We rent out welding equipment to pipe shops and small fabricators, and it comes back dirty, dropped and spattered.
They ask for a benchtop welding positioner: a motor-driven turntable that tilts, with its own controls.

1. Volume is 300 a year, at 1,500 euros or less each, ex works.
2. It carries 50 kg with the table level, and 30 kg tilted, with the load's centre 100 mm off the table's face.
3. One person sets the tilt without tools, anywhere from level to vertical, and it stays there. At vertical, a 400 mm flange must turn clear of the bench and of the machine's own feet.
4. The table turns endlessly both ways at 1 to 15 rpm. It must turn 30 kg lying 80 mm off the axis at full speed, and 60 N m up to 5 rpm. Work must not swing round when power fails.
5. Up to 300 A of welding return current passes from the work to the welder's cable without harming the turning parts. The cable ends in a lug for an M10 thread. Users drag on it: allow 200 N.
6. A 16 mm purge hose must pass through the table's centre.
7. The table takes M8 clamp bolts, and our chucks, which have three M8 screws on a circle of 102 or 122 mm.
8. Supply is 230 V single phase by a standard IEC cord. Welds run by pedal or for a set time, and the machine triggers the welder.
9. Without its controls it fits 450 × 450 mm of bench, tilting included. The table's face is at most 400 mm high. The complete set weighs at most 36 kg. It bolts down with M10.
10. Our own fitters replace wearing parts with hand tools.
11. The maker is a general sheet-metal and machine shop. There is no money for moulds or casting patterns, and its plate, tube and bar come in inch sizes.

The designer's answer:

**Two plates and an axis 246 mm up**

The tilted load sets the frame. I put the table's face 104.5 mm from the tilt axis, so 30 kg with its centre 100 mm further out gives 30 × 9.81 × 0.2045 = 60 N m. I estimate 7 N m more from the head itself, so the tilt lock must hold 67 N m.

A single arm would leave one side open for long pipe. But the loaded head weighs about 70 kg, and 690 N at 0.14 m puts nearly 100 N m of bending into one pivot and one foot. Two side plates share the weight and leave the pivots almost free of bending, so I use two.

The 400 mm flange sets the height. With the axis 246 mm above the bench, a 200 mm radius clears the bench by 46 mm and the nearest foot by 35 mm. The table's face then lies at 350.5 mm.

The feet are 1 5/8 inch square tube, 368 mm long. Their ends are sawn on the slant, which leaves the M10 bench holes open from above. At vertical the load hangs 37 mm ahead of the feet: 294 N × 0.037 m = 11 N m. The machine's own 28 kg or so resists with about 28 × 9.81 × 0.1675 − 7 = 39 N m, so with centred work it stands even before it is bolted down.

Without patterns, castings are out. The side plates are 3/8 inch S235, the nearest stock to 10 mm, laser cut and welded to the feet. Two tie rods faced to 282.5 mm set their spacing. The head is a folded steel channel with end plates welded in. These are faced and reamed after welding, because the weld would pull the pivots out of line. Each end carries a C45 trunnion in a bronze bush.

The table is a laser-cut disc, 320 mm across and turned to 11 mm. It weighs 6.7 kg. At 20 mm it would weigh 12.1 kg and push the set past 36 kg. Three slots, 10 mm wide, take the M8 bolts, and tapped holes take both chuck circles.

**Turning it, and keeping it still without power**

At 15 rpm the off-centre load asks for 30 × 9.81 × 0.08 = 23.5 N m. A worm drive would hold by itself. But a 57 mm stepper on 24 V gives about 0.7 N m at 630 rpm, and through 42:1 at 45% that is only 13 N m. So I take a bought 10:1 planetary gearbox and one spur pair of 18 and 76 teeth, 42.2:1 in all. At 92% this gives 0.7 × 42.2 × 0.92 = 27 N m. At 5 rpm, 60 N m needs 1.55 N m from a motor that holds 3. The gearbox then delivers 60 / 4.22 = 14.2 N m, against its rated 15.

The spur pair also moves the motor 70.5 mm off the spindle. The spindle can therefore be hollow, with a 20 mm bore for the purge hose. A motor in line with the table would block it.

This train runs backwards under load, so it needs a brake. At the table that would be a 60 N m unit. On the motor's shaft, 1.5 N m × 42.2 holds 63 N m, and a 15 mm thick spring-applied brake fits between motor and gearbox. It lifts only while the motor steps. Sinking work drives the motor, and the supply cannot take that power back, so the control board burns it in resistors.

At 60 N m the teeth press on each other with 1,120 N, and the gearbox's shaft allows 700. A bearing above the pinion, in a milled aluminium bracket, takes most of the load; I estimate 800 N. The module is 1.5 and the gear's face 15 mm. The pinion's tooth root sees 1,053 / (15 × 1.5 × 0.31) = 150 MPa, easy for C45. The flanks govern: 190 × 2.5 × √(1,053 / (15 × 27) × 94 / 76) = 850 MPa, more than soft C45 bears for long. So the gear must be hardened as well as the pinion, whose teeth meet four times as often.

Gearbox and spindle boss both sit in bores of one drive plate, cut in one set-up, so the folded housing has no say in the gears' centres. The spindle runs in a sealed 6007 above and a 6006 below, 60.5 mm apart. With 30 kg at vertical, the upper one carries 294 × 227 / 60.5 = 1.1 kN, and at 60 N m the teeth add up to 1,120 × 83 / 60.5 = 1.5 kN. Together that is about a quarter of its static rating.

A rolled guard with a lid keeps spatter out of the teeth. It leaves 14.5 mm under the table for the nuts of the clamp bolts.

**300 A past the bearings**

If nothing else carries the current, it goes through the balls and pits them. A clamp on the work would wind up its cable. So a brass sleeve is pressed on the spindle between the bearings, and a bought copper-graphite brush, 32 × 32 mm, bears on it. Over 36 × 32 mm of arc, 300 A is 26 A/cm².

The brush's leads end on a brass M10 stud in a phenolic holder, and the welder's lug goes between the stud's two nuts. A 200 N sideways pull acts 29 mm from the root of the holder's 17 mm neck: 5.8 N m, or 14 MPa. None of it reaches the brush.

**One lever for 67 N m**

A powered tilt would cost a second drive, which I leave out to save cost. I left out a hand-driven gear as well, but heavy work needs one, as point 3 below shows. I clamp by friction. Squeezing the pivot's collar at 31.5 mm radius would take 67 / (2 × 0.15 × 0.0315) = 7.1 kN. A slotted quadrant at 95.5 mm needs 2.3 kN. That radius also keeps the clamp's shoe 2.5 mm clear of the housing's corners, which sweep 79 mm.

With 100 N on the 95 mm lever, and a thread factor of 0.225, the M10 stud pulls 4.2 kN and the joint holds 120 N m. The quadrant is blackened and wiped dry, since powder coat could creep under that pull and slacken the clamp. For the same reason the right side plate is masked before coating and stays bare where the lever and the spacer bear on it. The slot's end stops the head at level. At vertical a screw head meets a welded block.

**Mains stays in the box**

The controls sit in a separate folded steel box, so no mains voltage reaches the tilting head. One sleeved cable hangs in a loop for the tilt and plugs in at the back. The box holds supply, driver and control board, with sockets for pedal and welder, a speed knob and a timer.

**Building and servicing**

The spindle goes together first: gear, support ring, boss with upper bearing, sleeve, lower bearing, and one locknut that clamps the stack. Motor, brake and gearbox go on the drive plate, which enters the housing from below and is screwed to the boss. Pinion, bracket, brush, terminal, pivots, quadrant and guard follow. The side frames close on the head, and the table goes on last.

To change the brush, a fitter takes off the bottom cover, the lug's screw and two M5 screws, slides the brush with its box 19 mm sideways out of the boss, and draws both out downwards.

The slip sleeve, the bearings and the pivot bushes need a press. So I stock spindle units, pinions and pivot flanges with these parts fitted, and the fitter swaps them whole. To reach the spindle unit, the fitter takes off table, guard, pinion bracket, pinion and brush. The guard's two screws then go back in to hold the drive plate, and the boss's four screws come out from below. A pivot flange comes off outwards, with the head propped up.

**Against the brief**

1. Price: not costed. Hand tilt and laser-cut plate serve it; the changes under 3, 4 and 8 add to it. The whole set must be costed at 300 a year before release.
2. Loads: bearings and lock hold by calculation. The housing's thin top, which carries the spindle's boss, is to be load tested. 50 kg at vertical would bring 107 N m to the lock and is not allowed.
3. Tilt: range and clearance met, and by calculation the lock has 120 N m for 67. At half tilt, with work 60 N m out of balance and a 200 N drag on the cable, it needs 111, which leaves little. One person setting it under full load is missed: with the lever loose, 67 N m is 350 N at the table's rim. Heavy work needs a second pair of hands, or tilting before loading. The lock's grip on the blackened quadrant is to be tested, also with oil on it. A self-locking worm with a handwheel must move and hold the head, with the lever as second lock. It must also stand 50 kg tilted by mistake; its price, and its mass within the 4 kg left for all the changes, are to be worked out.
4. Rotation: endless both ways, since the brush slides on its sleeve; the range from 1 to 15 rpm is to be tested with the board's firmware. 27 N m at 15 rpm and 60 N m at 5 rpm, both to be tested on the motor. Holding without power is to be tested too, since the brake's 63 N m leaves only 5% over 60. It must become a 2.5 N m brake: 2.5 × 42.2 = 106 N m. If that is thicker than 15 mm, the motor needs a longer shaft to reach the gearbox. A stall goes unnoticed, since nothing measures the angle. Work could then swing with the brake lifted, so the motor needs an encoder that trips the brake, with a plug of its own, since motor and brake fill the six pins of theirs. The longer drive must still clear the tie rods.
5. Return current: 26 A/cm² by calculation, heating to be tested. Cable pull met: 14 MPa, or about 30 at the neck's sharp root, against about 100 for phenolic laminate.
6. Purge hose: met, 20 mm.
7. Clamps and chucks: met, with 10 mm slots for the M8 bolts and three M8 threads on each circle, 102 and 122 mm.
8. Supply and inlet: met, 0.8 A at 230 V through a C14 inlet with a 3.15 A fuse. Pedal, timer and welder trigger are to be tested once the board's firmware is written. There is no separate emergency stop; the power switch drops the brake, but sinking work can feed the 24 V line and delay that. A latching stop button that cuts both the 24 V and the brake's own current must be added within the welder's reach. It must cut the 24 V ahead of driver and board together, so that the resistors can still burn what sinking work feeds back; its contacts and wiring are to be worked out for that current.
9. Bench space: met as drawn, 381 × 392 mm over the lever and the tilting table; to be checked again with the worm and its handwheel. Face height: met, 350.5 mm. M10 bolting: met, four 11 mm holes. Mass: 32 kg by estimate without the changes, to be weighed with them.
10. Hand tools: met. The brush, which wears fastest, is changed by itself. The slip sleeve, the bearings and the pivot bushes come fitted in spindle units, pinions and pivot flanges, which are swapped whole; such spares cost more.
11. No moulds or patterns: met, and the plate, tube and bar are inch stock.

As for rough hire use, the guard and the sealed bearings keep out spatter and dirt. That the machine survives a fall isn't shown: lever, terminal and control box must be drop tested before release, and whatever breaks must be strengthened or shielded.

The model that follows doesn't have the tilt gear, the stronger brake, the encoder and the stop button yet. I won't release the machine until they are in it.

design.py (build123d, millimetres) builds the pieces and their assembly, and ends with product, the parts list, where each made piece names the folder of its shop programs. Its other words: bodies: what moves as one, the first standing still; joins: how the copies of a body hold; joints: a tree, each at 0 in the pose drawn; after: joints that move first; holds_by: the pair that keeps a setting, or hand, or load; stops: copies that meet at the end of a range; couples: gears, screws, belts and cables; followers: pushed along until they touch; springs: their two ends; cables: drawn only; order: each copy with the way it comes from, and how far; show: about six seconds of the product at work; comes_out: pulls right out; carries: the load of its use; yearly: how many are made in a year; spec: the ratings, loads, sizes and flows of such a product; drives: what moves each axis; tools: tool points with their payload; unit: two parts of one bought reducer or screw; tolerances: datums, sizes and fits that matter, by piece. Part 1 of 3:

FILE: design.py
"""Benchtop welding positioner for 50 kg: hand-tilted head, stepper-driven table, control box."""
from math import acos, asin, cos, degrees, hypot, pi, radians, sin, tan

from build123d import *


# ---- Stock
PLATE = 9.53  # side plates, and the end plates as cut; 3/8 inch for 10
CLEARANCE = {3: 3.4, 4: 4.5, 5: 5.5, 6: 6.6, 8: 9, 10: 11}  # holes for metric screws
WASHER_T, LOCK_T = 1.6, 2  # flat and spring washer under the M8 heads; screws without a lock washer are set with threadlocker

# ---- Frame
PIVOT_Z = 246
GAP = 282.5  # between the side plates: the length of a tie rod
FOOT, FOOT_WALL, FOOT_R = 41.275, 3.175, 4.8  # 1 5/8 inch tube for 40
FOOT_L, FOOT_Y, FOOT_MITRE = 368, 16.5, 39
FOOT_HOLES, FOOT_HOLE_D = 330, 11  # M10 bench bolts
SIDE_R, SIDE_FRONT, SIDE_REAR = 45.5, -42, 145  # side plate, about the tilt axis
SIDE_BASE = FOOT - PIVOT_Z
FRONT_SLOPE, REAR_SLOPE, KNEE_SLOPE = 29, 34.5, 28
KNEE_Z, KNEE_R, WAIST_R, HIP_R = -163, 30, 38, 35
RELIEF_L, RELIEF_H, RELIEF_R = 66, 20, 8
LAND_L, BEAD_LEG = (SIDE_REAR - SIDE_FRONT - RELIEF_L) / 2, 4.5  # the two lands beside the relief, and their fillet welds
ROD_D, ROD_YS, ROD_Z = 15.875, (-12, 126), -184  # 5/8 inch bar for 15
ROD_THREAD, ROD_HOLE = 21, 26

# ---- Tilt pivots
FLANGE_D, FLANGE_T, FLANGE_PCD = 75, 9, 61
HUB_D, HUB_L = 38, 9.4
JOURNAL_D, BUSH_D, BUSH_RIM_D, BUSH_RIM_T = 25, 30, 35, 2
BUSH_PRESS, BUSH_BORE = 0.07, 25.05  # the press closes the bore to the journal's 25
COLLAR_D, COLLAR_L = 63, 16.5  # the head floats 0.4 each way
JOURNAL_L, SPIGOT_D, SPIGOT_L, TRUNNION_PCD = 21.2, 20, 7, 47
JOURNAL_THREAD, JOURNAL_HOLE = 19, 24
CBORE_D, TRUNNION_CBORE = 11, 7  # for M6 heads
CAP_D, CAP_T = 40, 3.04
TILT = 90
STOP_W, STOP_L, STOP_R, STOP_ANGLE, STOP_HEAD_D = 15.875, 20, 48, 195, 16  # at full tilt the head of an M10 screw meets a block of square bar

# ---- Tilt lock
QUADRANT_R, QUADRANT_T, QUADRANT_TOP = 116, 6.35, 20  # 1/4 inch plate for 6
SLOT_R, SLOT_W, LEVER_ANGLE = 95.5, 13, 305
QUADRANT_SCREWS = [(-57, -10.5), (-30, -58), (30, -58), (57, -10.5)]
SHOE_L, SHOE_W, SHOE_T = 40, 28, 10  # 600 mm2 bear on the quadrant, which is blackened because paint would creep; the side plate is masked under lever and spacer
TONGUE_L, TONGUE_W, TONGUE_H = 24, 12.4, 5
TONGUE_REACH = (TONGUE_L - TONGUE_W) / 2
SLOT_END = LEVER_ANGLE + degrees((TONGUE_REACH - 0.24) / SLOT_R)  # meets the tongue with the table level
SPACER_D = 31.75

# ---- Housing; heights count from the tilt axis
HOUSING_L, HOUSING_W, HOUSING_TOP, HOUSING_LOW = 245, 138, 40, -38.5
WALL, WALL_R = 3.42, 3.5
END_LOW, LOBE_ROOT, LOBE_R = -39.5, 47, 11
END_T = 8.5  # the end plates are welded in 1 proud, then faced parallel and to length
CEILING = HOUSING_TOP - WALL
COVER_T, COVER_SCREW_Y = 1.52, 56  # bottom cover
COVER_END = HOUSING_L / 2 - SHOE_T - 2.5  # short of the clamp's shoe and stud, so that the cover slides off at any tilt
COVER_TAB, COVER_TAB_SCREW = (18, 16, 6.35), 10
SPACER_L = GAP / 2 - HOUSING_L / 2 - QUADRANT_T

# ---- Table drive
SPINDLE_X = 13
MODULE, GEAR_TEETH, PINION_TEETH, BACKLASH = 1.5, 76, 18, 0.08
CENTRES = MODULE * (GEAR_TEETH + PINION_TEETH) / 2
MOTOR_X = SPINDLE_X - CENTRES
MOTOR, MOTOR_L, MOTOR_SCREWS, MOTOR_PILOT = 57, 115, 47.14, 38.1  # NEMA 23
MOTOR_SHAFT, MOTOR_FLAT = 30, 3.5  # length of the 8 shaft, and its flat from the axis
BRAKE_L, BRAKE_LEAD_Y, BRAKE_LEAD_D = 15, 14, 2.6  # NEMA 23 on both faces
GEARBOX_L, GEARBOX_PILOT, GEARBOX_RATIO = 41, MOTOR_PILOT, 10  # NEMA 23 on both faces
COUPLING_Z = BRAKE_L + 9  # the set screw on the motor's shaft
SHAFT_D, SHAFT_L, SHAFT_STEP = 12, 35, 5  # gearbox output
DRIVE_T, DRIVE_W, DRIVE_NOSE_W, DRIVE_NOSE, DRIVE_TAIL_W, DRIVE_TAIL = 7.94, 104, 72, 46, 30, 88
GEARBOX_Z = CEILING - DRIVE_T
MOTOR_Z = GEARBOX_Z - GEARBOX_L - BRAKE_L
UPPER, LOWER, OUTBOARD = (35, 62, 14), (30, 55, 13), (20, 32, 7)  # bearings 6007, 6006 and 6804: bore, outside, width
UPPER_Z, LOWER_Z = 31, -29
BOSS_D, BOSS_FLANGE_D, BOSS_TOP, BOSS_LOW, BOSS_PCD = 70, 100, 50, -30, 86
BOSS_ANGLE = 60  # the boss's screws stand near the housing's side walls, which take the tilted load
CLIP_GROOVE_D, CLIP_GROOVE_W, CLIP_LUG = 65, 2.15, 7.3  # DIN 472 62 x 2
GEAR_Z = UPPER_Z + UPPER[2]
SHIM_D, SHIM_T = 45, 2.5  # DIN 988; it lifts the gear above the circlip
GEAR_BORE, GEAR_HUB_D, GEAR_HUB, GEAR_FACE = 36, 48, 5.5, 15
GEAR_TOP = GEAR_Z + SHIM_T + GEAR_HUB + GEAR_FACE
GEAR_KEY, PINION_KEY = (10, 8, 20), (4, 4, 22)  # DIN 6885 A: width, height, length
GEAR_KEYSEAT, GEAR_KEYWAY, PINION_KEYSEAT, PINION_KEYWAY = 13, 21.4, 3.5, 7.9  # floors, from the axis
KEYWAY_R = 0.5  # against cracks in the quench
GEAR_KEY_Z = GEAR_TOP - 0.3 - GEAR_KEY[2] / 2
PINION_HUB_D, PINION_HUB, PINION_FACE, GRUB_Z = 22, 18.5, 17, 12.5
PINION_SHOULDER_D, PINION_SHOULDER = 22.5, 0.5  # under the outboard bearing
BRACKET_R, BRACKET_W, BRACKET_H, BRACKET_SPIGOT = 19.2, 61, 40, 4.3
BRACKET_SCREWS, BRACKET_CBORE = [(10, -24), (10, 24)], (10, 5.5)
BRACKET_GAP = 1.3  # between the bracket and the gear
SPINDLE_BORE, SPINDLE_END, NECK_D, HEAD_D, HEAD_T, PILOT_H = 20, -38.5, 50, 72, 16, 5
SLEEVE_D, SLEEVE_PRESS, SLINGER_D = 42, 0.07, 50  # the sleeve stays tight at 80 C; the slinger keeps the brush's dust off the lower bearing's seal
NUT_D, NUT_T = 45, 9
DOWEL_D, DOWEL_L, DOWEL_PRESS, DOWEL_FREE = 6, 16, 5.97, 6.2  # the dowels only clock; the pilots centre

# ---- Table
TABLE_D, TABLE_T, TABLE_TOP, TABLE_BORE, TABLE_POSE = 320, 11, 104.5, 25, 89
TABLE_Z = TABLE_TOP - TABLE_T
TABLE_SLOT_W, TABLE_SLOT_FROM, TABLE_SLOT_TO = 10, 57, 124  # centres of the round ends
HUB_PCD, HUB_ANGLE, TABLE_CBORE = 56, -8, 6.7
CHUCK_HOLES = [(102, -33), (122, 25)]  # circle and first angle of three M8
TABLE_DOWEL_DEPTH = 6

# ---- Guard
GUARD_R, NOSE_R, GUARD_T, GUARD_SEAM = 66, 22, 1.52, 0.3
GUARD_H = 37.5  # leaves 14.5 under the table for the nuts of its slots
GUARD_ANGLE = degrees(asin((GUARD_R - NOSE_R) / CENTRES))
TAB_W, TAB_L, TAB_SCREW = 22, 23, 13

# ---- Welding return
STUD_Z, HOLDER_D, HOLDER_T, HOLDER_PCD = 7, 48, 6, 36
HOLDER_NECK_D, HOLDER_NECK = 17, 20
HOLDER_TUBE_D, HOLDER_TUBE, HOLDER_SLOT, NUT_PLATE_T = 25, 11, 8, 6.35
STUD_D, STUD_L, STUD_THREAD, JAM_T = 10, 50, 24, 5  # its nuts open to 7.6 for the welder's lug and a washer
STUD_HEAD_D, STUD_HEAD_L, STUD_FLATS, STUD_SCREW = 20, 27, 12, 18  # the flats key it in the holder, and the lower one takes the brush's lug
STUD_SEAT = HOUSING_W / 2 - HOLDER_TUBE + HOLDER_SLOT
BRUSH_LUG_W, BRUSH_LUG_T, BRUSH_LUG_L, BARREL_D, BARREL_L, BARREL_Z = 16, 3.5, 28, 14, 16, -3
BRUSH, BRUSH_L, BRUSH_CHAMFER, BRUSH_PLAY = 32, 40, 4, 0.2  # IEC 60136 32 x 32 x 40
BRUSH_BACK = (SLEEVE_D ** 2 - BRUSH ** 2) ** 0.5 / 2 + BRUSH_L  # from the spindle's axis, as the brush box's lengths
SHUNT_D, SHUNT_PITCH, SHUNT_AT = 5, 6, 47  # the brush's four leads of 12.5 mm2
GUIDE, GUIDE_R, GUIDE_SLOT, GUIDE_PLAY = 40, 7, 12.5, 0.6  # the brush box: section, corners of its nose, slot for the leads, play in the boss
GUIDE_MOUTH, GUIDE_SHOULDER, GUIDE_FLOOR, GUIDE_SEAT, GUIDE_BACK = 24, 34, 58, 73, 78
GUIDE_SCREWS = [(68, -14), (68, 14)]
BRUSH_Z = GEARBOX_Z - GUIDE / 2
SPRING_D, SPRING_WIRE, SPRING_COILS, SPRING_FREE = 16, 1.6, 6, 36  # 44 N on a new brush, 24 N after 6 of wear
SPRING_POCKET_D, SPRING_SINK = 16.5, 3
SPRING_L = GUIDE_SEAT - BRUSH_BACK + SPRING_SINK

# ---- Control box; origin at its front right lower corner, the panel runs toward -x
BOX_AT = (-206, -102, 0)
BOX_W, BOX_D, BOX_H, SHEET, SHEET_R = 114, 235, 241, 1.21, 1.2
BEND = SHEET + SHEET_R
LIP, CORNER_GAP = 20, 0.3
HOOD, HOOD_LOW, HOOD_REAR = 18, 2, 2
OVERLAY_T = 0.5
PANEL_X, PANEL_PITCH = -56, 35
PANEL_XS = [PANEL_X + k * PANEL_PITCH for k in (-1, 0, 1)]
ROCKER_Z, BUTTON_Z, TIMER_Z = 184, 121, 52
ROCKER_CUT, TIMER_CUT, BUTTON_HOLE, POT_HOLE = (22.2, 28.2), 45.2, 16.2, 9.2
ROCKER_SWING, BUTTON_STROKE = 24, 2
TICK_FROM, TICK_TO, TICKS, DIAL = 15, 18, 11, 270
KEYHOLES, KEYHOLE_D, KEYHOLE_W, KEYHOLE_RISE = [(37.5, 39.5), (37.5, 176)], 10, 5.5, 7.5
TOP_SCREWS = [(-82, 12), (-11, 36), (-11, BOX_D - 36), (-53, BOX_D - 12)]
SIDE_SCREWS = [(50, 12), (BOX_D - 50, 12)]
CLINCH_HOLE, STANDOFF_HOLE, STANDOFF_L = 5.4, 4.2, 8
EARTH_AT = (58, 227)
BOND_AT, STUD_HOLE = (60, 222), 4  # the cover's own earth stud
LUG_T, STAR_T = 0.8, 0.5
SUPPLY_AT, SUPPLY_SIZE = (137, 130), (30, 97, 159)
SUPPLY_SCREWS = [(143, 98), (180, 98), (143, 176)]
DRIVER_AT, DRIVER_PITCH, DRIVER_DEPTH = (207, 69), 112, 75
DRIVER_SCREWS = [(DRIVER_AT[0], DRIVER_AT[1] + s * DRIVER_PITCH / 2) for s in (-1, 1)]
ACCESS_D = 8  # lets a screwdriver through the floor's lip to the driver's lower screw
SOCKET_X, SOCKET_ZS, SOCKET_FLATS = -97, (60, 100, 140), 15  # motor with 6 pins, pedal with 3, welder with 2
INLET_AT, INLET_CUT, INLET_PITCH = (-62, 200), (28.4, 32.4), 40  # IEC 60320 C14
BOARD_AT, BOARD, BOARD_T, BOARD_HOLES = (-72, 135), (72, 104), 1.6, (62, 74)  # its screws lie clear of the power supply
# JST headers on the control board: middle, number of pins and series. Only the five contacts' plugs are alike
HEADERS = {"speed": (-28, -47, 3, "XH"), "start": (-18, -47, 2, "XH"), "pause": (-9, -47, 2, "XH"), "direction": (0, -47, 2, "XH"), "mode": (9, -47, 2, "XH"), "timer": (23.5, -47, 6, "XH"),
           "welder": (-16, 47, 3, "VH"), "pedal": (0.5, 47, 2, "XH"), "driver": (13.5, 47, 5, "XH"), "power": (27.5, 47, 2, "VH"), "brake": (-30, -8, 2, "PH")}
HEADER_PITCH = {"PH": 2, "XH": 2.5, "VH": 3.96}

ABOVE, BELOW = (Align.CENTER, Align.CENTER, Align.MIN), (Align.CENTER, Align.CENTER, Align.MAX)


def polar(r, angle):
    return r * cos(radians(angle)), r * sin(radians(angle))


def circle_of(pcd, count, first):
    return [polar(pcd / 2, first + k * 360 / count) for k in range(count)]


def square_of(a, b):
    return [(i * a / 2, j * b / 2) for i, j in ((1, 1), (-1, 1), (-1, -1), (1, -1))]


def chamfered(profile):
    """The corners (diameter, z) of a turned profile; a third number chamfers that corner."""
    corners = []
    for k, (d, z, *size) in enumerate(profile):
        for near in (profile[k - 1], profile[(k + 1) % len(profile)]) if size else ():
            share = size[0] / hypot((near[0] - d) / 2, near[1] - z)
            corners.append((d + share * (near[0] - d), z + share * (near[1] - z)))
        if not size:
            corners.append((d, z))
    return corners


def half_section(profile):
    with BuildSketch(Plane.XZ, mode=Mode.PRIVATE) as section:
        Polygon(*[(d / 2, z) for d, z in chamfered(profile)], align=None)
    return section.sketch


def drill_point(d):
    return d / 2 / tan(radians(59))


def blind_thread(size, core, mouth, thread, hole, way=-1):
    """Profile corners of a blind tapped hole, from its mouth to the drill's point."""
    return [(size, mouth, 0.4), (size, mouth + way * thread), (core, mouth + way * thread), (core, mouth + way * hole), (0, mouth + way * (hole + drill_point(core)))]


def rounded(corners, plane=Plane.XY):
    """A polygon; a third number is that corner's radius."""
    with BuildSketch(plane, mode=Mode.PRIVATE) as outline:
        Polygon(*[c[:2] for c in corners], align=None)
        for x, y, *radius in corners:
            if radius:
                fillet(outline.vertices().sort_by_distance((x, y, 0))[0], radius[0])
    return outline.sketch


def folded(plane, corners, thickness, radius):
    """The section of a strip with square folds. Its outer face runs anticlockwise through the corners."""
    ways = [(Vector(b) - Vector(a)).normalized() for a, b in zip(corners, corners[1:])]
    lefts = [Vector(-w.Y, w.X) * thickness for w in ways]
    inner = [Vector(c) + n for c, n in zip(corners, [lefts[0], *(a + b for a, b in zip(lefts, lefts[1:])), lefts[-1]])]
    return rounded([corners[0], *[(*c, radius + thickness) for c in corners[1:-1]], corners[-1],
                    (inner[-1].X, inner[-1].Y), *[(p.X, p.Y, radius) for p in inner[-2:0:-1]], (inner[0].X, inner[0].Y)], plane)


def spur_outline(teeth, z):
    """Involute teeth of 20 degrees, one of them centred on +x."""
    pitch_r = MODULE * teeth / 2
    base_r, tip_r, root_r = pitch_r * cos(radians(20)), pitch_r + MODULE, pitch_r - 1.25 * MODULE
    involute = lambda r: tan(acos(base_r / r)) - acos(base_r / r)
    half = lambda r: degrees((pi * MODULE / 2 - BACKLASH) / 2 / pitch_r + involute(pitch_r) - involute(max(r, base_r)))
    start, step = max(base_r, root_r), 360 / teeth
    edges = []
    for a in (k * step for k in range(teeth)):
        for side in (-1, 1):
            edges.append(Edge.make_three_point_arc(*[polar(r, a + side * half(r)) for r in (start, (start + tip_r) / 2, tip_r)]))
            if start > root_r:
                edges.append(Edge.make_line(polar(root_r, a + side * half(start)), polar(start, a + side * half(start))))
        edges.append(Edge.make_three_point_arc(*[polar(tip_r, a + s * half(tip_r)) for s in (-1, 0, 1)]))
        edges.append(Edge.make_three_point_arc(polar(root_r, a + half(start)), polar(root_r, a + step / 2), polar(root_r, a + step - half(start))))
    return Pos(0, 0, z) * Face(Wire(edges))


# ======== Frame

def make_foot():
    with BuildPart() as foot:
        with BuildSketch(Plane.XZ):
            RectangleRounded(FOOT, FOOT, FOOT_R)
            RectangleRounded(FOOT - 2 * FOOT_WALL, FOOT - 2 * FOOT_WALL, FOOT_R - FOOT_WALL, mode=Mode.SUBTRACT)
        extrude(amount=FOOT_L / 2, both=True)
        with BuildSketch(Plane.YZ):
            Trapezoid(FOOT_L, FOOT, 90 - FOOT_MITRE)
        extrude(amount=FOOT, both=True, mode=Mode.INTERSECT)
        with Locations(*[(0, s * FOOT_HOLES / 2, -FOOT / 2) for s in (-1, 1)]):
            Cylinder(FOOT_HOLE_D / 2, 3 * FOOT_WALL, mode=Mode.SUBTRACT)
    return foot.part


FLANGE_SCREWS = circle_of(FLANGE_PCD, 4, 45)
ROD_HOLES = [(y, ROD_Z) for y in ROD_YS]
LEVER_AT = polar(SLOT_R, LEVER_ANGLE)


def side_outline():
    front, rear, knee = radians(FRONT_SLOPE), radians(REAR_SLOPE), radians(KNEE_SLOPE)
    front_y = lambda z: -SIDE_R / cos(front) - z * tan(front)
    waist_z = (KNEE_Z + tan(knee) * (front_y(0) - SIDE_FRONT)) / (1 + tan(knee) * tan(front))
    hip_z = (SIDE_R / cos(rear) - SIDE_REAR) / tan(rear)
    middle = (SIDE_FRONT + SIDE_REAR) / 2
    with BuildSketch(mode=Mode.PRIVATE) as outline:
        add(rounded([(SIDE_FRONT, SIDE_BASE), (SIDE_REAR, SIDE_BASE), (SIDE_REAR, hip_z, HIP_R), polar(SIDE_R, REAR_SLOPE), polar(SIDE_R, 180 + FRONT_SLOPE),
                     (front_y(waist_z), waist_z, WAIST_R), (SIDE_FRONT, KNEE_Z, KNEE_R)]))
        Circle(SIDE_R)
        with Locations((middle, SIDE_BASE)):
            RectangleRounded(RELIEF_L, 2 * RELIEF_H, RELIEF_R, mode=Mode.SUBTRACT)
    return outline.sketch


def side_plate(outer_z):
    with BuildPart() as plate:
        extrude(side_outline(), PLATE, dir=(0, 0, 1))
        Hole(HUB_D / 2)
        chamfer(plate.edges().filter_by(lambda e: e.is_closed).sort_by_distance((0, 0, outer_z))[0], 0.5)
        with Locations(*FLANGE_SCREWS):
            Hole(8 / 2)
        with Locations(*ROD_HOLES):
            Hole(CLEARANCE[8] / 2)
    return plate.part


def make_right_side_plate():
    with BuildPart() as plate:
        add(side_plate(PLATE))
        with Locations(LEVER_AT):
            Hole(CLEARANCE[10] / 2)
    return plate.part


def make_left_side_plate():
    return side_plate(0)


def make_weld_bead():
    """A fillet weld along +y, in the corner between the plate at x = 0 and the foot at z = 0."""
    with BuildPart() as bead:
        with BuildSketch():
            SlotOverall(LAND_L, 2 * BEAD_LEG, rotation=90)
            split(bisect_by=Plane.YZ)
        revolve(axis=Axis((0, 0, 0), (0, -1, 0)), revolution_arc=90)
    return bead.part


def make_stop_block():
    with BuildPart() as block:
        Box(STOP_L, STOP_W, STOP_W)
    return block.part


TIE_ROD = [*blind_thread(8, 6.8, GAP, ROD_THREAD, ROD_HOLE)[::-1], (ROD_D, GAP, 0.5), (ROD_D, 0, 0.5), *blind_thread(8, 6.8, 0, ROD_THREAD, ROD_HOLE, 1)]
PIVOT_FLANGE = [(BUSH_D, FLANGE_T, 0.3), (FLANGE_D, FLANGE_T, 0.8), (FLANGE_D, 0, 0.3), (HUB_D - 0.05, 0), (HUB_D - 0.05, -HUB_L, 0.6), (BUSH_D, -HUB_L, 0.6)]
BUSH_L = HUB_L + FLANGE_T - 0.4
PIVOT_BUSH = [(BUSH_BORE, BUSH_L, 0.3), (BUSH_D + BUSH_PRESS, BUSH_L, 0.6), (BUSH_D + BUSH_PRESS, 0), (BUSH_RIM_D, 0), (BUSH_RIM_D, -BUSH_RIM_T, 0.3), (BUSH_BORE, -BUSH_RIM_T, 0.6)]
TRUNNION_L = COLLAR_L + JOURNAL_L
TRUNNION = [*blind_thread(8, 6.8, TRUNNION_L, JOURNAL_THREAD, JOURNAL_HOLE)[::-1], (JOURNAL_D - 0.08, TRUNNION_L, 0.8), (JOURNAL_D - 0.08, COLLAR_L),
            (COLLAR_D, COLLAR_L, 0.5), (COLLAR_D, 0, 0.5), (SPIGOT_D - 0.05, 0), (SPIGOT_D - 0.05, -SPIGOT_L, 0.6), (0, -SPIGOT_L)]
TRUNNION_SCREWS = circle_of(TRUNNION_PCD, 4, 45)


def turned(profile):
    with BuildPart() as piece:
        revolve(half_section(profile), Axis.Z)
    return piece.part


def make_tie_rod():
    return turned(TIE_ROD)


def make_pivot_flange():
    with BuildPart() as flange:
        revolve(half_section(PIVOT_FLANGE), Axis.Z)
        with Locations(*FLANGE_SCREWS):
            Hole(CLEARANCE[8] / 2)
    return flange.part


def make_pivot_bush():
    return turned(PIVOT_BUSH)


def make_trunnion():
    with BuildPart() as trunnion:
        revolve(half_section(TRUNNION), Axis.Z)
        with Locations(Plane.XY.offset(COLLAR_L)), Locations(*TRUNNION_SCREWS):
            CounterBoreHole(CLEARANCE[6] / 2, CBORE_D / 2, TRUNNION_CBORE)
    return trunnion.part


def make_pivot_washer():
    with BuildPart() as washer:
        Cylinder(CAP_D / 2, CAP_T, align=ABOVE)
        Hole(8.4 / 2)
    return washer.part


# ======== Tilt lock

def make_quadrant():
    with BuildPart() as quadrant:
        with BuildSketch():
            Circle(QUADRANT_R)
            split(bisect_by=Plane.XZ)
            add(rounded([(-QUADRANT_R, 0), (QUADRANT_R, 0), (QUADRANT_R, QUADRANT_TOP, 2), (-QUADRANT_R, QUADRANT_TOP, 2)]))
            with Locations((0, COLLAR_D / 2)):
                SlotCenterToCenter(COLLAR_D, COLLAR_D + 0.5, rotation=90, mode=Mode.SUBTRACT)
            SlotArc(Edge.make_circle(SLOT_R, start_angle=180, end_angle=SLOT_END), SLOT_W, mode=Mode.SUBTRACT)
            with Locations(*QUADRANT_SCREWS):
                Circle(CLEARANCE[8] / 2, mode=Mode.SUBTRACT)
        extrude(amount=QUADRANT_T)
    return quadrant.part


CLAMP_SPACER = [(CLEARANCE[10], SPACER_L, 0.4), (SPACER_D, SPACER_L, 0.4), (SPACER_D, 0, 0.4), (CLEARANCE[10], 0, 0.4)]


def make_clamp_spacer():
    return turned(CLAMP_SPACER)


def make_clamp_shoe():
    with BuildPart() as shoe:
        with BuildSketch():
            RectangleRounded(SHOE_L, SHOE_W, 4)
        extrude(amount=-SHOE_T)
        with BuildSketch():
            SlotOverall(TONGUE_L, TONGUE_W)
        extrude(amount=TONGUE_H)
        Hole(10 / 2)
    return shoe.part


# ======== Housing

BOSS_SCREWS, BOSS_DOWEL = square_of(*polar(BOSS_PCD, BOSS_ANGLE)), (BOSS_PCD / 2, 0)
GUARD_SCREW, NOSE_SCREW = (GUARD_R + TAB_SCREW, 0), (-CENTRES - NOSE_R - TAB_SCREW, 0)  # both go on into the drive plate
HOLDER_SCREWS = circle_of(HOLDER_PCD, 3, 30)
HOLDER_HOLE = HOLDER_TUBE_D + 0.5
KEY_HOLE = 8  # in the rear wall, for the key to the set screw on the motor's shaft
FRONT_WALL = Plane(origin=(SPINDLE_X, -HOUSING_W / 2, STUD_Z), x_dir=(1, 0, 0), z_dir=(0, -1, 0))


def bracket_outline(extra=0):
    """The pinion bracket's plan, which follows the guard's nose."""
    slope, r, side, end = radians(GUARD_ANGLE), BRACKET_R + extra, BRACKET_W / 2 + extra, BRACKET_R + extra
    knee = (side * cos(slope) - r) / sin(slope)
    with BuildSketch(mode=Mode.PRIVATE) as outline:
        add(rounded([polar(r, -90 - GUARD_ANGLE), (knee, -side, 5), (end, -side, 5), (end, side, 5), (knee, side, 5), polar(r, 90 + GUARD_ANGLE)]))
        Circle(r)
    return outline.sketch


def make_housing():
    side = HOUSING_W / 2
    with BuildPart() as housing:
        extrude(folded(Plane.YZ, [(side, HOUSING_LOW), (side, HOUSING_TOP), (-side, HOUSING_TOP), (-side, HOUSING_LOW)], WALL, WALL_R), HOUSING_L / 2, both=True)
        with Locations((SPINDLE_X, 0, HOUSING_TOP)):
            Hole(BOSS_D / 2 + 0.25)
            with Locations(*BOSS_SCREWS, BOSS_DOWEL, NOSE_SCREW):
                Hole(CLEARANCE[6] / 2)
            with Locations(GUARD_SCREW):
                Hole(CLEARANCE[5] / 2)
        extrude(Pos(MOTOR_X, 0, CEILING) * bracket_outline(0.7), WALL, dir=(0, 0, 1), mode=Mode.SUBTRACT)
        with Locations(FRONT_WALL):
            Hole(HOLDER_HOLE / 2, WALL)
            with Locations(*HOLDER_SCREWS):
                Hole(CLEARANCE[5] / 2, WALL)
        with Locations(Pos(MOTOR_X, side, MOTOR_Z + COUPLING_Z) * Rot(-90, 0, 0)):
            Hole(KEY_HOLE / 2, WALL)
    return housing.part


def make_nut_plate():
    """Welded behind the front wall, for the brush holder's threads."""
    with BuildPart() as plate:
        Cylinder(HOLDER_D / 2, NUT_PLATE_T, align=ABOVE)
        Hole(HOLDER_HOLE / 2)
        with Locations(*HOLDER_SCREWS):
            Hole(5 / 2)
    return plate.part


END_HALF = HOUSING_W / 2 - WALL - 0.2
COVER_THREAD, COVER_HOLE = 11, 14
STOP_SCREW = polar(STOP_R, STOP_ANGLE)


def end_plate(outer_z, lobe, screws, size):
    with BuildPart() as plate:
        with BuildSketch():
            add(rounded([(-END_HALF, END_LOW), *lobe, (END_HALF, END_LOW), (END_HALF, CEILING, WALL_R + 0.5), (-END_HALF, CEILING, WALL_R + 0.5)]))
            Circle(SPIGOT_D / 2, mode=Mode.SUBTRACT)
            with Locations(*TRUNNION_SCREWS):
                Circle(6 / 2, mode=Mode.SUBTRACT)
            with Locations(*screws):
                Circle(size / 2, mode=Mode.SUBTRACT)
        extrude(amount=END_T)
        chamfer(plate.edges().filter_by(lambda e: e.is_closed).sort_by_distance((0, 0, outer_z))[0], 0.5)
    return plate.part


def make_left_end_plate():
    """It takes the stop screw, and two of the cover's screws in its lower edge."""
    with BuildPart() as plate:
        add(end_plate(0, [], [STOP_SCREW], 10))
        with Locations(*[Pos(s * COVER_SCREW_Y, END_LOW, END_T / 2) * Rot(90, 0, 0) for s in (-1, 1)]):
            CounterBoreHole(3.3 / 2, 4 / 2, COVER_THREAD, COVER_HOLE)
    return plate.part


def make_right_end_plate():
    """Its lobe takes the quadrant's two lower screws."""
    x, y = QUADRANT_SCREWS[2]
    lobe = [(-LOBE_ROOT, END_LOW), (-x - 8, y - LOBE_R, LOBE_R), (x + 8, y - LOBE_R, LOBE_R), (LOBE_ROOT, END_LOW)]
    return end_plate(END_T, lobe, QUADRANT_SCREWS, 8)


def make_cover_tab():
    """Welded to the right end plate, at x = 0, for one of the cover's screws."""
    length, width, thickness = COVER_TAB
    with BuildPart() as tab:
        with BuildSketch():
            add(rounded([(-length, -width / 2, 4), (0, -width / 2), (0, width / 2), (-length, width / 2, 4)]))
            with Locations((-COVER_TAB_SCREW, 0)):
                Circle(4 / 2, mode=Mode.SUBTRACT)
        extrude(amount=thickness)
    return tab.part


COVER_SCREWS = [(x, s * COVER_SCREW_Y) for x in (HOUSING_L / 2 - END_T - COVER_TAB_SCREW, (END_T - HOUSING_L) / 2) for s in (-1, 1)]


def make_bottom_cover():
    with BuildPart() as cover:
        with BuildSketch():
            with Locations((COVER_END, 0)):
                RectangleRounded(HOUSING_L / 2 + COVER_END, HOUSING_W - 1, 2, align=(Align.MAX, Align.CENTER))
            with Locations((MOTOR_X, 0)):
                RectangleRounded(MOTOR + 2, MOTOR + 2, 3, mode=Mode.SUBTRACT)
                with Locations((0, -MOTOR / 2), (-MOTOR / 2, BRAKE_LEAD_Y + 2)):
                    RectangleRounded(16, 16, 4, mode=Mode.SUBTRACT)  # for the leads of motor and brake
            with Locations((SPINDLE_X, 0)):
                Circle(SPINDLE_BORE / 2 + 1, mode=Mode.SUBTRACT)
            with Locations(*COVER_SCREWS):
                Circle(CLEARANCE[4] / 2, mode=Mode.SUBTRACT)
        extrude(amount=COVER_T)
    return cover.part


def teardrop(inset):
    big, small = GUARD_R - inset, NOSE_R - inset
    (x0, y0), (x1, y1) = polar(big, 90 + GUARD_ANGLE), polar(small, 90 + GUARD_ANGLE)
    with BuildSketch(mode=Mode.PRIVATE) as outline:
        with BuildLine():
            ThreePointArc((x0, -y0), (big, 0), (x0, y0))
            Line((x0, y0), (x1 - CENTRES, y1))
            ThreePointArc((x1 - CENTRES, y1), (-CENTRES - small, 0), (x1 - CENTRES, -y1))
            Line((x1 - CENTRES, -y1), (x0, -y0))
        make_face()
    return outline.sketch


GUARD_STRAIGHT = CENTRES * cos(radians(GUARD_ANGLE))


def make_guard():
    with BuildPart() as guard:
        with BuildSketch():
            add(teardrop(0))
            add(teardrop(GUARD_T), mode=Mode.SUBTRACT)
            with Locations(Rot(0, 0, GUARD_ANGLE) * Pos(-GUARD_STRAIGHT / 2, GUARD_R)):
                Rectangle(GUARD_SEAM, 4 * GUARD_T, mode=Mode.SUBTRACT)  # welded butt seam
        extrude(amount=GUARD_H)
    return guard.part


def make_guard_lid():
    """Keeps spatter that falls through the table's slots out of the teeth."""
    with BuildPart() as lid:
        extrude(teardrop(0), GUARD_T, dir=(0, 0, 1))
        Hole(HEAD_D / 2 + 1.5)
    return lid.part


def guard_tab(radius, screw):
    with BuildPart() as tab:
        with BuildSketch():
            add(rounded([(radius - 5, -TAB_W / 2), (radius + TAB_L, -TAB_W / 2, 6), (radius + TAB_L, TAB_W / 2, 6), (radius - 5, TAB_W / 2)]))
            Circle(radius, mode=Mode.SUBTRACT)
            with Locations((radius + TAB_SCREW, 0)):
                Circle(CLEARANCE[screw] / 2, mode=Mode.SUBTRACT)
        extrude(amount=GUARD_T)
    return tab.part


def make_guard_tab():
    return guard_tab(GUARD_R, 5)


def make_nose_tab():
    return guard_tab(NOSE_R, 6)


# ======== Table drive

GEARBOX_SCREWS = square_of(MOTOR_SCREWS, MOTOR_SCREWS)
DRIVE_M5 = [GUARD_SCREW, *GUIDE_SCREWS, *[(x - CENTRES, y) for x, y in BRACKET_SCREWS]]


def make_drive_plate():
    with BuildPart() as plate:
        with BuildSketch():
            nose, side = -CENTRES - DRIVE_NOSE, DRIVE_W / 2
            half = [(nose, DRIVE_NOSE_W / 2), (-side, side), (side, side), (DRIVE_TAIL, DRIVE_TAIL_W / 2)]
            add(rounded([*[(x, -y, 8) for x, y in half], *[(x, y, 8) for x, y in half[::-1]]]))
        extrude(amount=DRIVE_T)
        Hole(BOSS_D / 2)
        with Locations((-CENTRES, 0, DRIVE_T)):
            Hole(GEARBOX_PILOT / 2)
        chamfer(plate.edges().group_by(Axis.Z)[-1].filter_by(lambda e: e.is_closed), 0.5)
        with Locations((-CENTRES, 0, DRIVE_T)), Locations(*GEARBOX_SCREWS):
            CounterSinkHole(CLEARANCE[5] / 2, 11.6 / 2, counter_sink_angle=90)
        with Locations(*BOSS_SCREWS):
            Hole(CLEARANCE[6] / 2)
        with Locations(BOSS_DOWEL):
            Hole(DOWEL_FREE / 2)
        with Locations(NOSE_SCREW):
            Hole(6 / 2)
        with Locations(*DRIVE_M5):
            Hole(5 / 2)
    return plate.part


BEARING_BOSS = [(UPPER[1], BOSS_TOP, 0.8), (BOSS_FLANGE_D, BOSS_TOP, 0.8), (BOSS_FLANGE_D, HOUSING_TOP, 0.4), (BOSS_D - 0.05, HOUSING_TOP), (BOSS_D - 0.05, BOSS_LOW, 0.8),
                (LOWER[1], BOSS_LOW, 0.8), (LOWER[1], UPPER_Z, 0.5), (UPPER[1], UPPER_Z), (UPPER[1], GEAR_Z), (CLIP_GROOVE_D, GEAR_Z),
                (CLIP_GROOVE_D, GEAR_Z + CLIP_GROOVE_W), (UPPER[1], GEAR_Z + CLIP_GROOVE_W)]
BRUSH_WINDOW, BRUSH_WINDOW_R, WINDOW_DEPTH = GUIDE + GUIDE_PLAY, GUIDE_R + GUIDE_PLAY / 2, 18


def make_bearing_boss():
    with BuildPart() as boss:
        revolve(half_section(BEARING_BOSS), Axis.Z)
        with Locations(Plane.XY.offset(BOSS_TOP)):
            with Locations(*BOSS_SCREWS):
                Hole(6 / 2)
            with Locations(BOSS_DOWEL):
                Hole(DOWEL_PRESS / 2)
        with BuildSketch(Plane.YZ.offset(BOSS_D / 2)):
            with Locations((0, BRUSH_Z)):
                RectangleRounded(BRUSH_WINDOW, BRUSH_WINDOW, BRUSH_WINDOW_R)
        extrude(amount=-WINDOW_DEPTH, mode=Mode.SUBTRACT)
    return boss.part


LOWER_TOP, HEAD_Z = LOWER_Z + LOWER[2], TABLE_Z - HEAD_T
UPPER_SEAT, LOWER_SEAT, THREAD_END = UPPER[0] + 0.01, LOWER[0] + 0.01, LOWER_Z + 2.5  # k5 seats; the lower bearing passes over the locknut's thread
SLEEVE_SEAT = UPPER[0] - 0.04
SPINDLE = [(SPINDLE_BORE, TABLE_Z + PILOT_H, 0.4), (TABLE_BORE - 0.05, TABLE_Z + PILOT_H, 0.6), (TABLE_BORE - 0.05, TABLE_Z), (HEAD_D, TABLE_Z, 0.5), (HEAD_D, HEAD_Z, 0.5),
           (NECK_D, HEAD_Z), (NECK_D, GEAR_TOP, 0.5), (GEAR_BORE - 0.05, GEAR_TOP), (GEAR_BORE - 0.05, GEAR_Z + 1), (UPPER_SEAT, GEAR_Z + 0.5),
           (UPPER_SEAT, UPPER_Z), (SLEEVE_SEAT, UPPER_Z - 0.5), (SLEEVE_SEAT, LOWER_TOP + 1.6), (SLEEVE_SEAT - 1.2, LOWER_TOP + 1), (LOWER_SEAT, LOWER_TOP + 1),
           (LOWER_SEAT, THREAD_END + 0.5), (LOWER[0] - 0.08, THREAD_END), (LOWER[0] - 0.08, SPINDLE_END, 1), (SPINDLE_BORE, SPINDLE_END, 0.5)]
HUB_SCREWS, TABLE_DOWEL = circle_of(HUB_PCD, 4, HUB_ANGLE), polar(HUB_PCD / 2, HUB_ANGLE + 45)


def make_spindle():
    with BuildPart() as spindle:
        revolve(half_section(SPINDLE), Axis.Z)
        with Locations(Plane.XY.offset(TABLE_Z)):
            with Locations(*HUB_SCREWS):
                Hole(6 / 2, HEAD_T)
            with Locations(TABLE_DOWEL):
                Hole(DOWEL_PRESS / 2, HEAD_T)
        with BuildSketch(Plane.YZ.offset(GEAR_KEYSEAT)):
            with Locations((0, GEAR_KEY_Z)):
                SlotOverall(GEAR_KEY[2], GEAR_KEY[0], rotation=90)
        extrude(amount=GEAR_KEY[1], mode=Mode.SUBTRACT)
    return spindle.part


SLEEVE_L, SLEEVE_BORE = UPPER_Z - LOWER_TOP, SLEEVE_SEAT - SLEEVE_PRESS
SLIP_SLEEVE = [(SLEEVE_BORE, SLEEVE_L, 0.6), (SLEEVE_D, SLEEVE_L, 0.4), (SLEEVE_D, 3), (SLINGER_D, 3, 0.4), (SLINGER_D, 1), (38, 1), (38, 0), (SLEEVE_BORE, 0, 0.2)]


def make_slip_sleeve():
    return turned(SLIP_SLEEVE)


GEAR_L, PINION_TOP = GEAR_HUB + GEAR_FACE, PINION_HUB + PINION_FACE
OUTBOARD_Z, OUTBOARD_SEAT = PINION_TOP + PINION_SHOULDER, OUTBOARD[0] + 0.01  # k5
PINION_L = OUTBOARD_Z + OUTBOARD[2]
GEAR_BLANK = [(GEAR_BORE, GEAR_L, 0.6), (MODULE * (GEAR_TEETH + 2), GEAR_L), (MODULE * (GEAR_TEETH + 2), GEAR_HUB), (GEAR_HUB_D, GEAR_HUB), (GEAR_HUB_D, 0, 0.3), (GEAR_BORE, 0, 0.3)]
PINION_BLANK = [(SHAFT_D, PINION_L, 0.3), (OUTBOARD_SEAT, PINION_L, 0.5), (OUTBOARD_SEAT, OUTBOARD_Z), (PINION_SHOULDER_D, OUTBOARD_Z), (PINION_SHOULDER_D, PINION_TOP),
                (MODULE * (PINION_TEETH + 2), PINION_TOP), (MODULE * (PINION_TEETH + 2), PINION_HUB), (PINION_HUB_D, PINION_HUB), (PINION_HUB_D, 0, 0.5), (SHAFT_D, 0, 0.3)]


def spur_wheel(blank, teeth, hub, face, key_w, keyway):
    bore, length, lead_in = blank[0]
    with BuildPart() as wheel:
        revolve(half_section(blank), Axis.Z)
        with Locations((0, 0, hub)):
            Cylinder(MODULE * (teeth + 4) / 2, face, align=ABOVE, mode=Mode.SUBTRACT)
        extrude(spur_outline(teeth, hub), face, dir=(0, 0, 1))
        with Locations((0, 0, length)):
            CounterSinkHole(bore / 2, bore / 2 + lead_in, counter_sink_angle=90)
        with BuildSketch():
            RectangleRounded(keyway, key_w, KEYWAY_R, align=(Align.MIN, Align.CENTER))
        extrude(amount=length, mode=Mode.SUBTRACT)
    return wheel.part


def make_gear():
    return spur_wheel(GEAR_BLANK, GEAR_TEETH, GEAR_HUB, GEAR_FACE, GEAR_KEY[0], GEAR_KEYWAY)


def make_pinion():
    with BuildPart() as pinion:
        add(spur_wheel(PINION_BLANK, PINION_TEETH, PINION_HUB, PINION_FACE, PINION_KEY[0], PINION_KEYWAY))
        with Locations(Pos(0, -PINION_HUB_D / 2, GRUB_Z) * Rot(90, 0, 0)):
            Hole(4 / 2, PINION_HUB_D / 2)
    return pinion.part


BRACKET_SPIGOT_D = GEARBOX_PILOT - 0.04
GEAR_ROOM_R, GEAR_ROOM_H = MODULE * (GEAR_TEETH + 2) / 2 + BRACKET_GAP, GEAR_TOP + BRACKET_GAP - CEILING


def make_pinion_bracket():
    """Holds the bearing above the pinion's teeth. Its spigot shares the drive plate's bore with the gearbox."""
    with BuildPart() as bracket:
        extrude(bracket_outline(), BRACKET_H, dir=(0, 0, 1))
        Cylinder(BRACKET_SPIGOT_D / 2, BRACKET_SPIGOT, align=BELOW)
        with Locations(Pos(0, 0, -BRACKET_SPIGOT) * Rot(180, 0, 0)):
            CounterSinkHole(OUTBOARD[1] / 2, OUTBOARD[1] / 2 + 0.5, counter_sink_angle=90)
        with Locations((CENTRES, 0, GEAR_ROOM_H)):
            Cylinder(GEAR_ROOM_R, BRACKET_H, align=BELOW, mode=Mode.SUBTRACT)
        with Locations(Plane.XY.offset(BRACKET_H)), Locations(*BRACKET_SCREWS):
            CounterBoreHole(CLEARANCE[5] / 2, BRACKET_CBORE[0] / 2, BRACKET_CBORE[1])
    return bracket.part


TABLE = [(TABLE_BORE, TABLE_T, 0.4), (TABLE_D, TABLE_T, 0.8), (TABLE_D, 0, 0.5), (TABLE_BORE, 0, 0.6)]
TABLE_DOWEL_HOLE = [(0, 0), (DOWEL_FREE, 0), (DOWEL_FREE, TABLE_DOWEL_DEPTH), (0, TABLE_DOWEL_DEPTH + drill_point(DOWEL_FREE))]
CHUCK_SCREWS = [p for pcd, first in CHUCK_HOLES for p in circle_of(pcd, 3, first)]


def make_table():
    with BuildPart() as table:
        revolve(half_section(TABLE), Axis.Z)
        with BuildSketch():
            with PolarLocations((TABLE_SLOT_FROM + TABLE_SLOT_TO) / 2, 3):
                SlotCenterToCenter(TABLE_SLOT_TO - TABLE_SLOT_FROM, TABLE_SLOT_W)
        extrude(amount=TABLE_T, mode=Mode.SUBTRACT)
        with Locations(Plane.XY.offset(TABLE_T)):
            with Locations(*HUB_SCREWS):
                CounterBoreHole(CLEARANCE[6] / 2, CBORE_D / 2, TABLE_CBORE)
            with Locations(*CHUCK_SCREWS):
                Hole(8 / 2)
        with Locations(TABLE_DOWEL):
            add(turned(TABLE_DOWEL_HOLE), mode=Mode.SUBTRACT)
    return table.part


# ======== Welding return

HOLDER_END = HOLDER_T + HOLDER_NECK
BRUSH_HOLDER = [(STUD_D + 0.2, HOLDER_END, 0.3), (HOLDER_NECK_D, HOLDER_END, 0.5), (HOLDER_NECK_D, HOLDER_T), (HOLDER_D, HOLDER_T, 0.8), (HOLDER_D, 0), (HOLDER_TUBE_D, 0),
                (HOLDER_TUBE_D, -HOLDER_TUBE, 0.8), (STUD_D + 0.2, -HOLDER_TUBE)]
HOLDER_SLOT_W = STUD_FLATS + 0.2


def make_brush_holder():
    """Insulates the ground stud from the housing; the slot in its tube keeps the stud from turning."""
    with BuildPart() as holder:
        revolve(half_section(BRUSH_HOLDER), Axis.Z)
        with Locations(*HOLDER_SCREWS):
            Hole(CLEARANCE[5] / 2)
        with Locations((0, 0, -HOLDER_TUBE)):
            Box(HOLDER_D, HOLDER_SLOT_W, HOLDER_SLOT, align=ABOVE, mode=Mode.SUBTRACT)
    return holder.part


GROUND_STUD = [(0, STUD_L), (STUD_D, STUD_L, 1), (STUD_D, 0), (STUD_HEAD_D, 0, 0.5), (STUD_HEAD_D, -STUD_HEAD_L, 0.5), (0, -STUD_HEAD_L)]


def make_ground_stud():
    with BuildPart() as stud:
        revolve(half_section(GROUND_STUD), Axis.Z)
        with Locations(*[(0, s * STUD_FLATS, 0) for s in (-1, 1)]):
            Box(STUD_HEAD_D, STUD_FLATS, STUD_HEAD_L, align=BELOW, mode=Mode.SUBTRACT)
        with Locations(Pos(0, -STUD_FLATS / 2, -STUD_SCREW) * Rot(90, 0, 0)):
            Hole(8 / 2, STUD_FLATS)
    return stud.part


GUIDE_BORE = BRUSH + BRUSH_PLAY

def make_brush_box():
    """Guides the brush toward the spindle's axis at z = 0. Its nose sits in the boss's window, and +y lies on the drive plate."""
    with BuildPart() as box:
        with BuildSketch(Plane.XY.offset(GUIDE_MOUTH)):
            RectangleRounded(GUIDE, GUIDE, GUIDE_R)
        extrude(amount=GUIDE_SHOULDER - GUIDE_MOUTH)
        with Locations((0, 0, GUIDE_SHOULDER)):
            Box(GUIDE, GUIDE, GUIDE_BACK - GUIDE_SHOULDER, align=ABOVE)
        with BuildSketch(Plane.XY.offset(GUIDE_MOUTH)):
            RectangleRounded(GUIDE_BORE, GUIDE_BORE, BRUSH_CHAMFER + BRUSH_PLAY / 2)
            Rectangle(GUIDE, GUIDE_SLOT, align=(Align.MAX, Align.CENTER))
        extrude(amount=GUIDE_FLOOR - GUIDE_MOUTH, mode=Mode.SUBTRACT)
        with Locations((0, 0, GUIDE_SEAT)):
            Cylinder(SPRING_POCKET_D / 2, GUIDE_SEAT - GUIDE_FLOOR, align=BELOW, mode=Mode.SUBTRACT)
        with Locations(*[Pos(x, -GUIDE / 2, z) * Rot(90, 0, 0) for z, x in GUIDE_SCREWS]):
            Hole(CLEARANCE[5] / 2, GUIDE)
    return box.part


def make_contact_shoe():
    """A bought copper-graphite brush, bedded to the sleeve round the spindle's axis at z = 0."""
    with BuildPart() as shoe:
        with Locations((0, 0, BRUSH_BACK)):
            Box(BRUSH, BRUSH, BRUSH_L, align=BELOW)
        chamfer(shoe.edges().filter_by(Axis.Z), BRUSH_CHAMFER)
        Cylinder(SLEEVE_D / 2, 2 * BRUSH, rotation=(90, 0, 0), mode=Mode.SUBTRACT)
        with Locations((0, 0, BRUSH_BACK)):
            Hole(SPRING_POCKET_D / 2, SPRING_SINK)
    return shoe.part


def make_brush_lug():
    """Crimped on the brush's four leads; z = 0 is the face that makes contact."""
    with BuildPart() as lug:
        with BuildSketch():
            Circle(BRUSH_LUG_W / 2)
            Rectangle(BRUSH_LUG_L - BARREL_L + 2, BRUSH_LUG_W, align=(Align.MIN, Align.CENTER))
        extrude(amount=BRUSH_LUG_T)
        with Locations((BRUSH_LUG_L - BARREL_L / 2, 0, BARREL_Z)):
            Cylinder(BARREL_D / 2, BARREL_L, rotation=(0, 90, 0))
        Hole(8.4 / 2)
    return lug.part


def ring(bore, outside, height):
    with BuildPart() as piece:
        Cylinder(outside / 2, height, align=ABOVE)
        Hole(bore / 2)
    return piece.part


def make_brush_spring():
    return ring(SPRING_D - 2 * SPRING_WIRE, SPRING_D, SPRING_L)


# ======== Control box

INLET_SCREWS = [(INLET_AT[0] + s * INLET_PITCH / 2, INLET_AT[1]) for s in (-1, 1)]
BOARD_SCREWS = [(BOARD_AT[0] + x, BOARD_AT[1] + y) for x, y in square_of(*BOARD_HOLES)]
WALL_HOLES = [(EARTH_AT, CLINCH_HOLE), *[(p, CLEARANCE[3]) for p in SUPPLY_SCREWS], *[(p, CLEARANCE[4]) for p in DRIVER_SCREWS]]
BOX_CORNER, BOX_EDGE = BEND + CORNER_GAP, BEND + 2  # where a fold ends, and where a flange widens past its relief


def panel_cutouts(extra=0):
    with BuildSketch(mode=Mode.PRIVATE) as cutouts:
        with Locations(*[(x, ROCKER_Z) for x in PANEL_XS]):
            Rectangle(ROCKER_CUT[0] + extra, ROCKER_CUT[1] + extra)
        with Locations((PANEL_XS[0], BUTTON_Z)):
            Circle((POT_HOLE + extra) / 2)
        with Locations(*[(x, BUTTON_Z) for x in PANEL_XS[1:]]):
            Circle((BUTTON_HOLE + extra) / 2)
        with Locations((PANEL_X, TIMER_Z)):
            Rectangle(TIMER_CUT + extra, TIMER_CUT + extra)
    return cutouts.sketch


def rear_cutouts():
    with BuildSketch(mode=Mode.PRIVATE) as cutouts:
        with Locations(*[(SOCKET_X, z) for z in SOCKET_ZS]):
            Circle(BUTTON_HOLE / 2)
        with Locations((SOCKET_X, 0)):
            Rectangle(SOCKET_FLATS + 0.2, 2 * BOX_H, mode=Mode.INTERSECT)  # flats keep the sockets from turning
        with Locations(INLET_AT):
            Rectangle(*INLET_CUT)
        with Locations(*INLET_SCREWS):
            Circle(STANDOFF_HOLE / 2)
    return cutouts.sketch


def wall_cutouts():
    with BuildSketch(mode=Mode.PRIVATE) as cutouts:
        with Locations(*KEYHOLES):
            Circle(KEYHOLE_D / 2)
            with Locations((0, KEYHOLE_RISE / 2)):
                SlotCenterToCenter(KEYHOLE_RISE, KEYHOLE_W, rotation=90)
        for at, d in WALL_HOLES:
            with Locations(at):
                Circle(d / 2)
    return cutouts.sketch


def make_box_body():
    """The right wall, with panel, rear wall and floor folded from it; their lips take the cover."""
    strip = lambda plane, *corners: folded(plane, corners, SHEET, SHEET_R)
    with BuildPart() as body:
        extrude(strip(Plane.XY.offset(BOX_CORNER), (-BOX_W, 0), (0, 0), (0, BOX_D), (-BOX_W, BOX_D)), BOX_H - BEND - BOX_CORNER, dir=(0, 0, 1))
        extrude(strip(Plane.XZ.offset(-BOX_CORNER), (-BOX_W, LIP), (-BOX_W, 0), (0, 0), (0, LIP)), BOX_D - 2 * BOX_CORNER, dir=(0, 1, 0))
        extrude(strip(Plane.XZ.offset(-BOX_EDGE), (0, BOX_H - LIP), (0, BOX_H), (-LIP, BOX_H)), BOX_D - 2 * BOX_EDGE, dir=(0, 1, 0))
        lips = Plane.YZ.offset(-BOX_W + BEND)
        extrude(strip(lips, (LIP, BOX_H), (0, BOX_H), (0, BOX_H - LIP)), BOX_W - BEND - LIP - 1, dir=(1, 0, 0))
        extrude(strip(lips, (BOX_D, BOX_H - LIP), (BOX_D, BOX_H), (BOX_D - LIP, BOX_H)), BOX_W - BEND - LIP - 1, dir=(1, 0, 0))
        with Locations(*[(-BOX_EDGE, y, 0) for y in (0, BOX_D - SHEET)]):
            Box(BOX_W - BOX_EDGE, SHEET, BOX_CORNER, align=(Align.MAX, Align.MIN, Align.MIN))
        extrude(Plane.XZ * panel_cutouts(), SHEET, dir=(0, 1, 0), mode=Mode.SUBTRACT)
        extrude(Plane.XZ.offset(-BOX_D) * rear_cutouts(), SHEET, dir=(0, -1, 0), mode=Mode.SUBTRACT)
        extrude(Plane.YZ * wall_cutouts(), SHEET, dir=(-1, 0, 0), mode=Mode.SUBTRACT)
        with Locations(*[(x, y, BOX_H) for x, y in TOP_SCREWS], *[Pos(-BOX_W, y, z) * Rot(0, -90, 0) for y, z in SIDE_SCREWS]):
            Hole(CLINCH_HOLE / 2, SHEET)
        with Locations(Pos(-BOX_W, *DRIVER_SCREWS[0]) * Rot(0, -90, 0)):
            Hole(ACCESS_D / 2, SHEET)
        with Locations(*[(x, y, SHEET) for x, y in BOARD_SCREWS]):
            Hole(STANDOFF_HOLE / 2, SHEET)
    return body.part


def make_box_cover():
    """Top and left side in one fold, drawn forward into a hood over the panel."""
    left, top = -BOX_W - SHEET, BOX_H + SHEET
    with BuildPart() as cover:
        extrude(folded(Plane.XZ.offset(HOOD), [(0, top), (left, top), (left, 0)], SHEET, SHEET_R), HOOD + BOX_D + HOOD_REAR, dir=(0, 1, 0))
        with BuildSketch(Plane.YZ.offset(left)):
            Polygon((-HOOD, top - BEND), (-HOOD, 0), (-HOOD_LOW, 0), align=None)
        extrude(amount=SHEET, mode=Mode.SUBTRACT)
        with Locations(*[(x, y, top) for x, y in TOP_SCREWS], *[Pos(left, y, z) * Rot(0, -90, 0) for y, z in SIDE_SCREWS]):
            Hole(CLEARANCE[4] / 2, SHEET)
        with Locations(Pos(left, *BOND_AT) * Rot(0, -90, 0)):
            Hole(STUD_HOLE / 2, SHEET)
    return cover.part


TICK_ANGLES = [90 + DIAL / 2 - k * DIAL / (TICKS - 1) for k in range(TICKS)]


def overlay_outline():
    with BuildSketch(mode=Mode.PRIVATE) as outline:
        add(rounded([(-BOX_W + 0.5, 0.5), (-BEND, 0.5), (-BEND, BOX_H - 0.5), (-BOX_W + 0.5, BOX_H - 0.5)]))
        add(panel_cutouts(1.2), mode=Mode.SUBTRACT)
    return outline.sketch


def make_panel_overlay():
    with BuildPart() as overlay:
        extrude(overlay_outline(), OVERLAY_T, dir=(0, 0, 1))
        with BuildSketch(Plane.XY.offset(OVERLAY_T)):
            with Locations((PANEL_XS[0], BUTTON_Z)), PolarLocations((TICK_FROM + TICK_TO) / 2, TICKS, TICK_ANGLES[-1], DIAL, endpoint=True):
                Rectangle(TICK_TO - TICK_FROM, 0.4)
        extrude(amount=-0.3, mode=Mode.SUBTRACT)
    return overlay.part


def make_control_board():
    with BuildPart() as board:
        with BuildSketch():
            Rectangle(*BOARD)
            with Locations(*square_of(*BOARD_HOLES)):
                Circle(3.2 / 2, mode=Mode.SUBTRACT)
        extrude(amount=BOARD_T)
    return board.part


# ======== Bought: fasteners and bearings

def hex_socket(z, across, depth):
    with BuildSketch(Plane.XY.offset(z - depth), mode=Mode.PRIVATE) as socket:
        RegularPolygon(across / 2, 6, major_radius=False)
    return socket.sketch


def make_cap_screw(d, length):
    head, key = {4: (7, 3), 5: (8.5, 4), 6: (10, 5), 8: (13, 6), 10: (STOP_HEAD_D, 8)}[d]
    with BuildPart() as screw:
        revolve(half_section([(0, d), (head, d, 0.09 * d), (head, 0), (d, 0), (d, -length, 0.55), (0, -length)]), Axis.Z)
        extrude(hex_socket(d, key, 0.55 * d), d, mode=Mode.SUBTRACT)
    return screw.part


def make_sunk_screw(d, length):
    with BuildPart() as screw:
        revolve(half_section([(0, 0), (2.24 * d, 0), (d, -0.62 * d), (d, -length, 0.5), (0, -length)]), Axis.Z)
        extrude(hex_socket(0, 0.6 * d, 2.2), d, mode=Mode.SUBTRACT)
    return screw.part


def make_set_screw(d, length):
    with BuildPart() as screw:
        revolve(half_section([(0, 0), (d, 0), (d, -length, 0.48), (0, -length)]), Axis.Z)
        extrude(hex_socket(0, d / 2, 1.95), d, mode=Mode.SUBTRACT)
    return screw.part


def make_pan_screw(d, length):
    head, height = {3: (5.6, 2.4), 4: (8, 3.1)}[d]
    with BuildPart() as screw:
        revolve(half_section([(0, height), (head, height), (head, 0), (d, 0), (d, -length, 0.12 * d), (0, -length)]), Axis.Z)
        fillet(screw.edges().group_by(Axis.Z)[-1], 0.55 * height)
        with Locations((0, 0, height), Pos(0, 0, height) * Rot(0, 0, 90)):
            Box(0.55 * head, 0.22 * d, 0.6 * height, align=BELOW, mode=Mode.SUBTRACT)
    return screw.part


def make_nut(d, across, height):
    corners = across / cos(radians(30))
    with BuildPart() as nut:
        with BuildSketch():
            RegularPolygon(corners / 2, 6)
        extrude(amount=height)
        bevel = min(0.06 * across, height / 3)
        revolve(half_section([(d, height), (across, height), (corners + 0.1, height - bevel), (corners + 0.1, bevel), (across, 0), (d, 0)]), Axis.Z, mode=Mode.INTERSECT)
    return nut.part


def make_spring_washer():
    with BuildPart() as washer:
        add(ring(8.2, 12.7, LOCK_T))
        Box(8, 0.6, LOCK_T, align=(Align.MIN, Align.CENTER, Align.MIN), mode=Mode.SUBTRACT)
    return washer.part


def make_clinch_nut(d, shank, body, height):
    return turned([(d, height), (body, height), (body, 0), (shank, 0), (shank, -0.9), (d, -0.9)])


def make_dowel(d, length):
    return turned([(0, length), (d, length, d / 10), (d, 0, d / 10), (0, 0)])


def make_key(width, height, length):
    with BuildPart() as key:
        with BuildSketch(Plane.YZ):
            SlotOverall(length, width, rotation=90)
        extrude(amount=height)
    return key.part


def make_inner_ring(bore, outside, width):
    shoulder = bore + 0.32 * (outside - bore)
    return turned([(bore, width, 0.8), (shoulder, width), (shoulder, 0), (bore, 0, 0.8)])


def make_outer_ring(bore, outside, width):
    """With the balls and both seals, which lie below its faces."""
    lip, shoulder = bore + 0.32 * (outside - bore) + 0.1, bore + 0.72 * (outside - bore)
    return turned([(lip, width - 0.6), (shoulder, width - 0.6), (shoulder, width), (outside, width, 0.6), (outside, 0, 0.6), (shoulder, 0), (shoulder, 0.6), (lip, 0.6)])
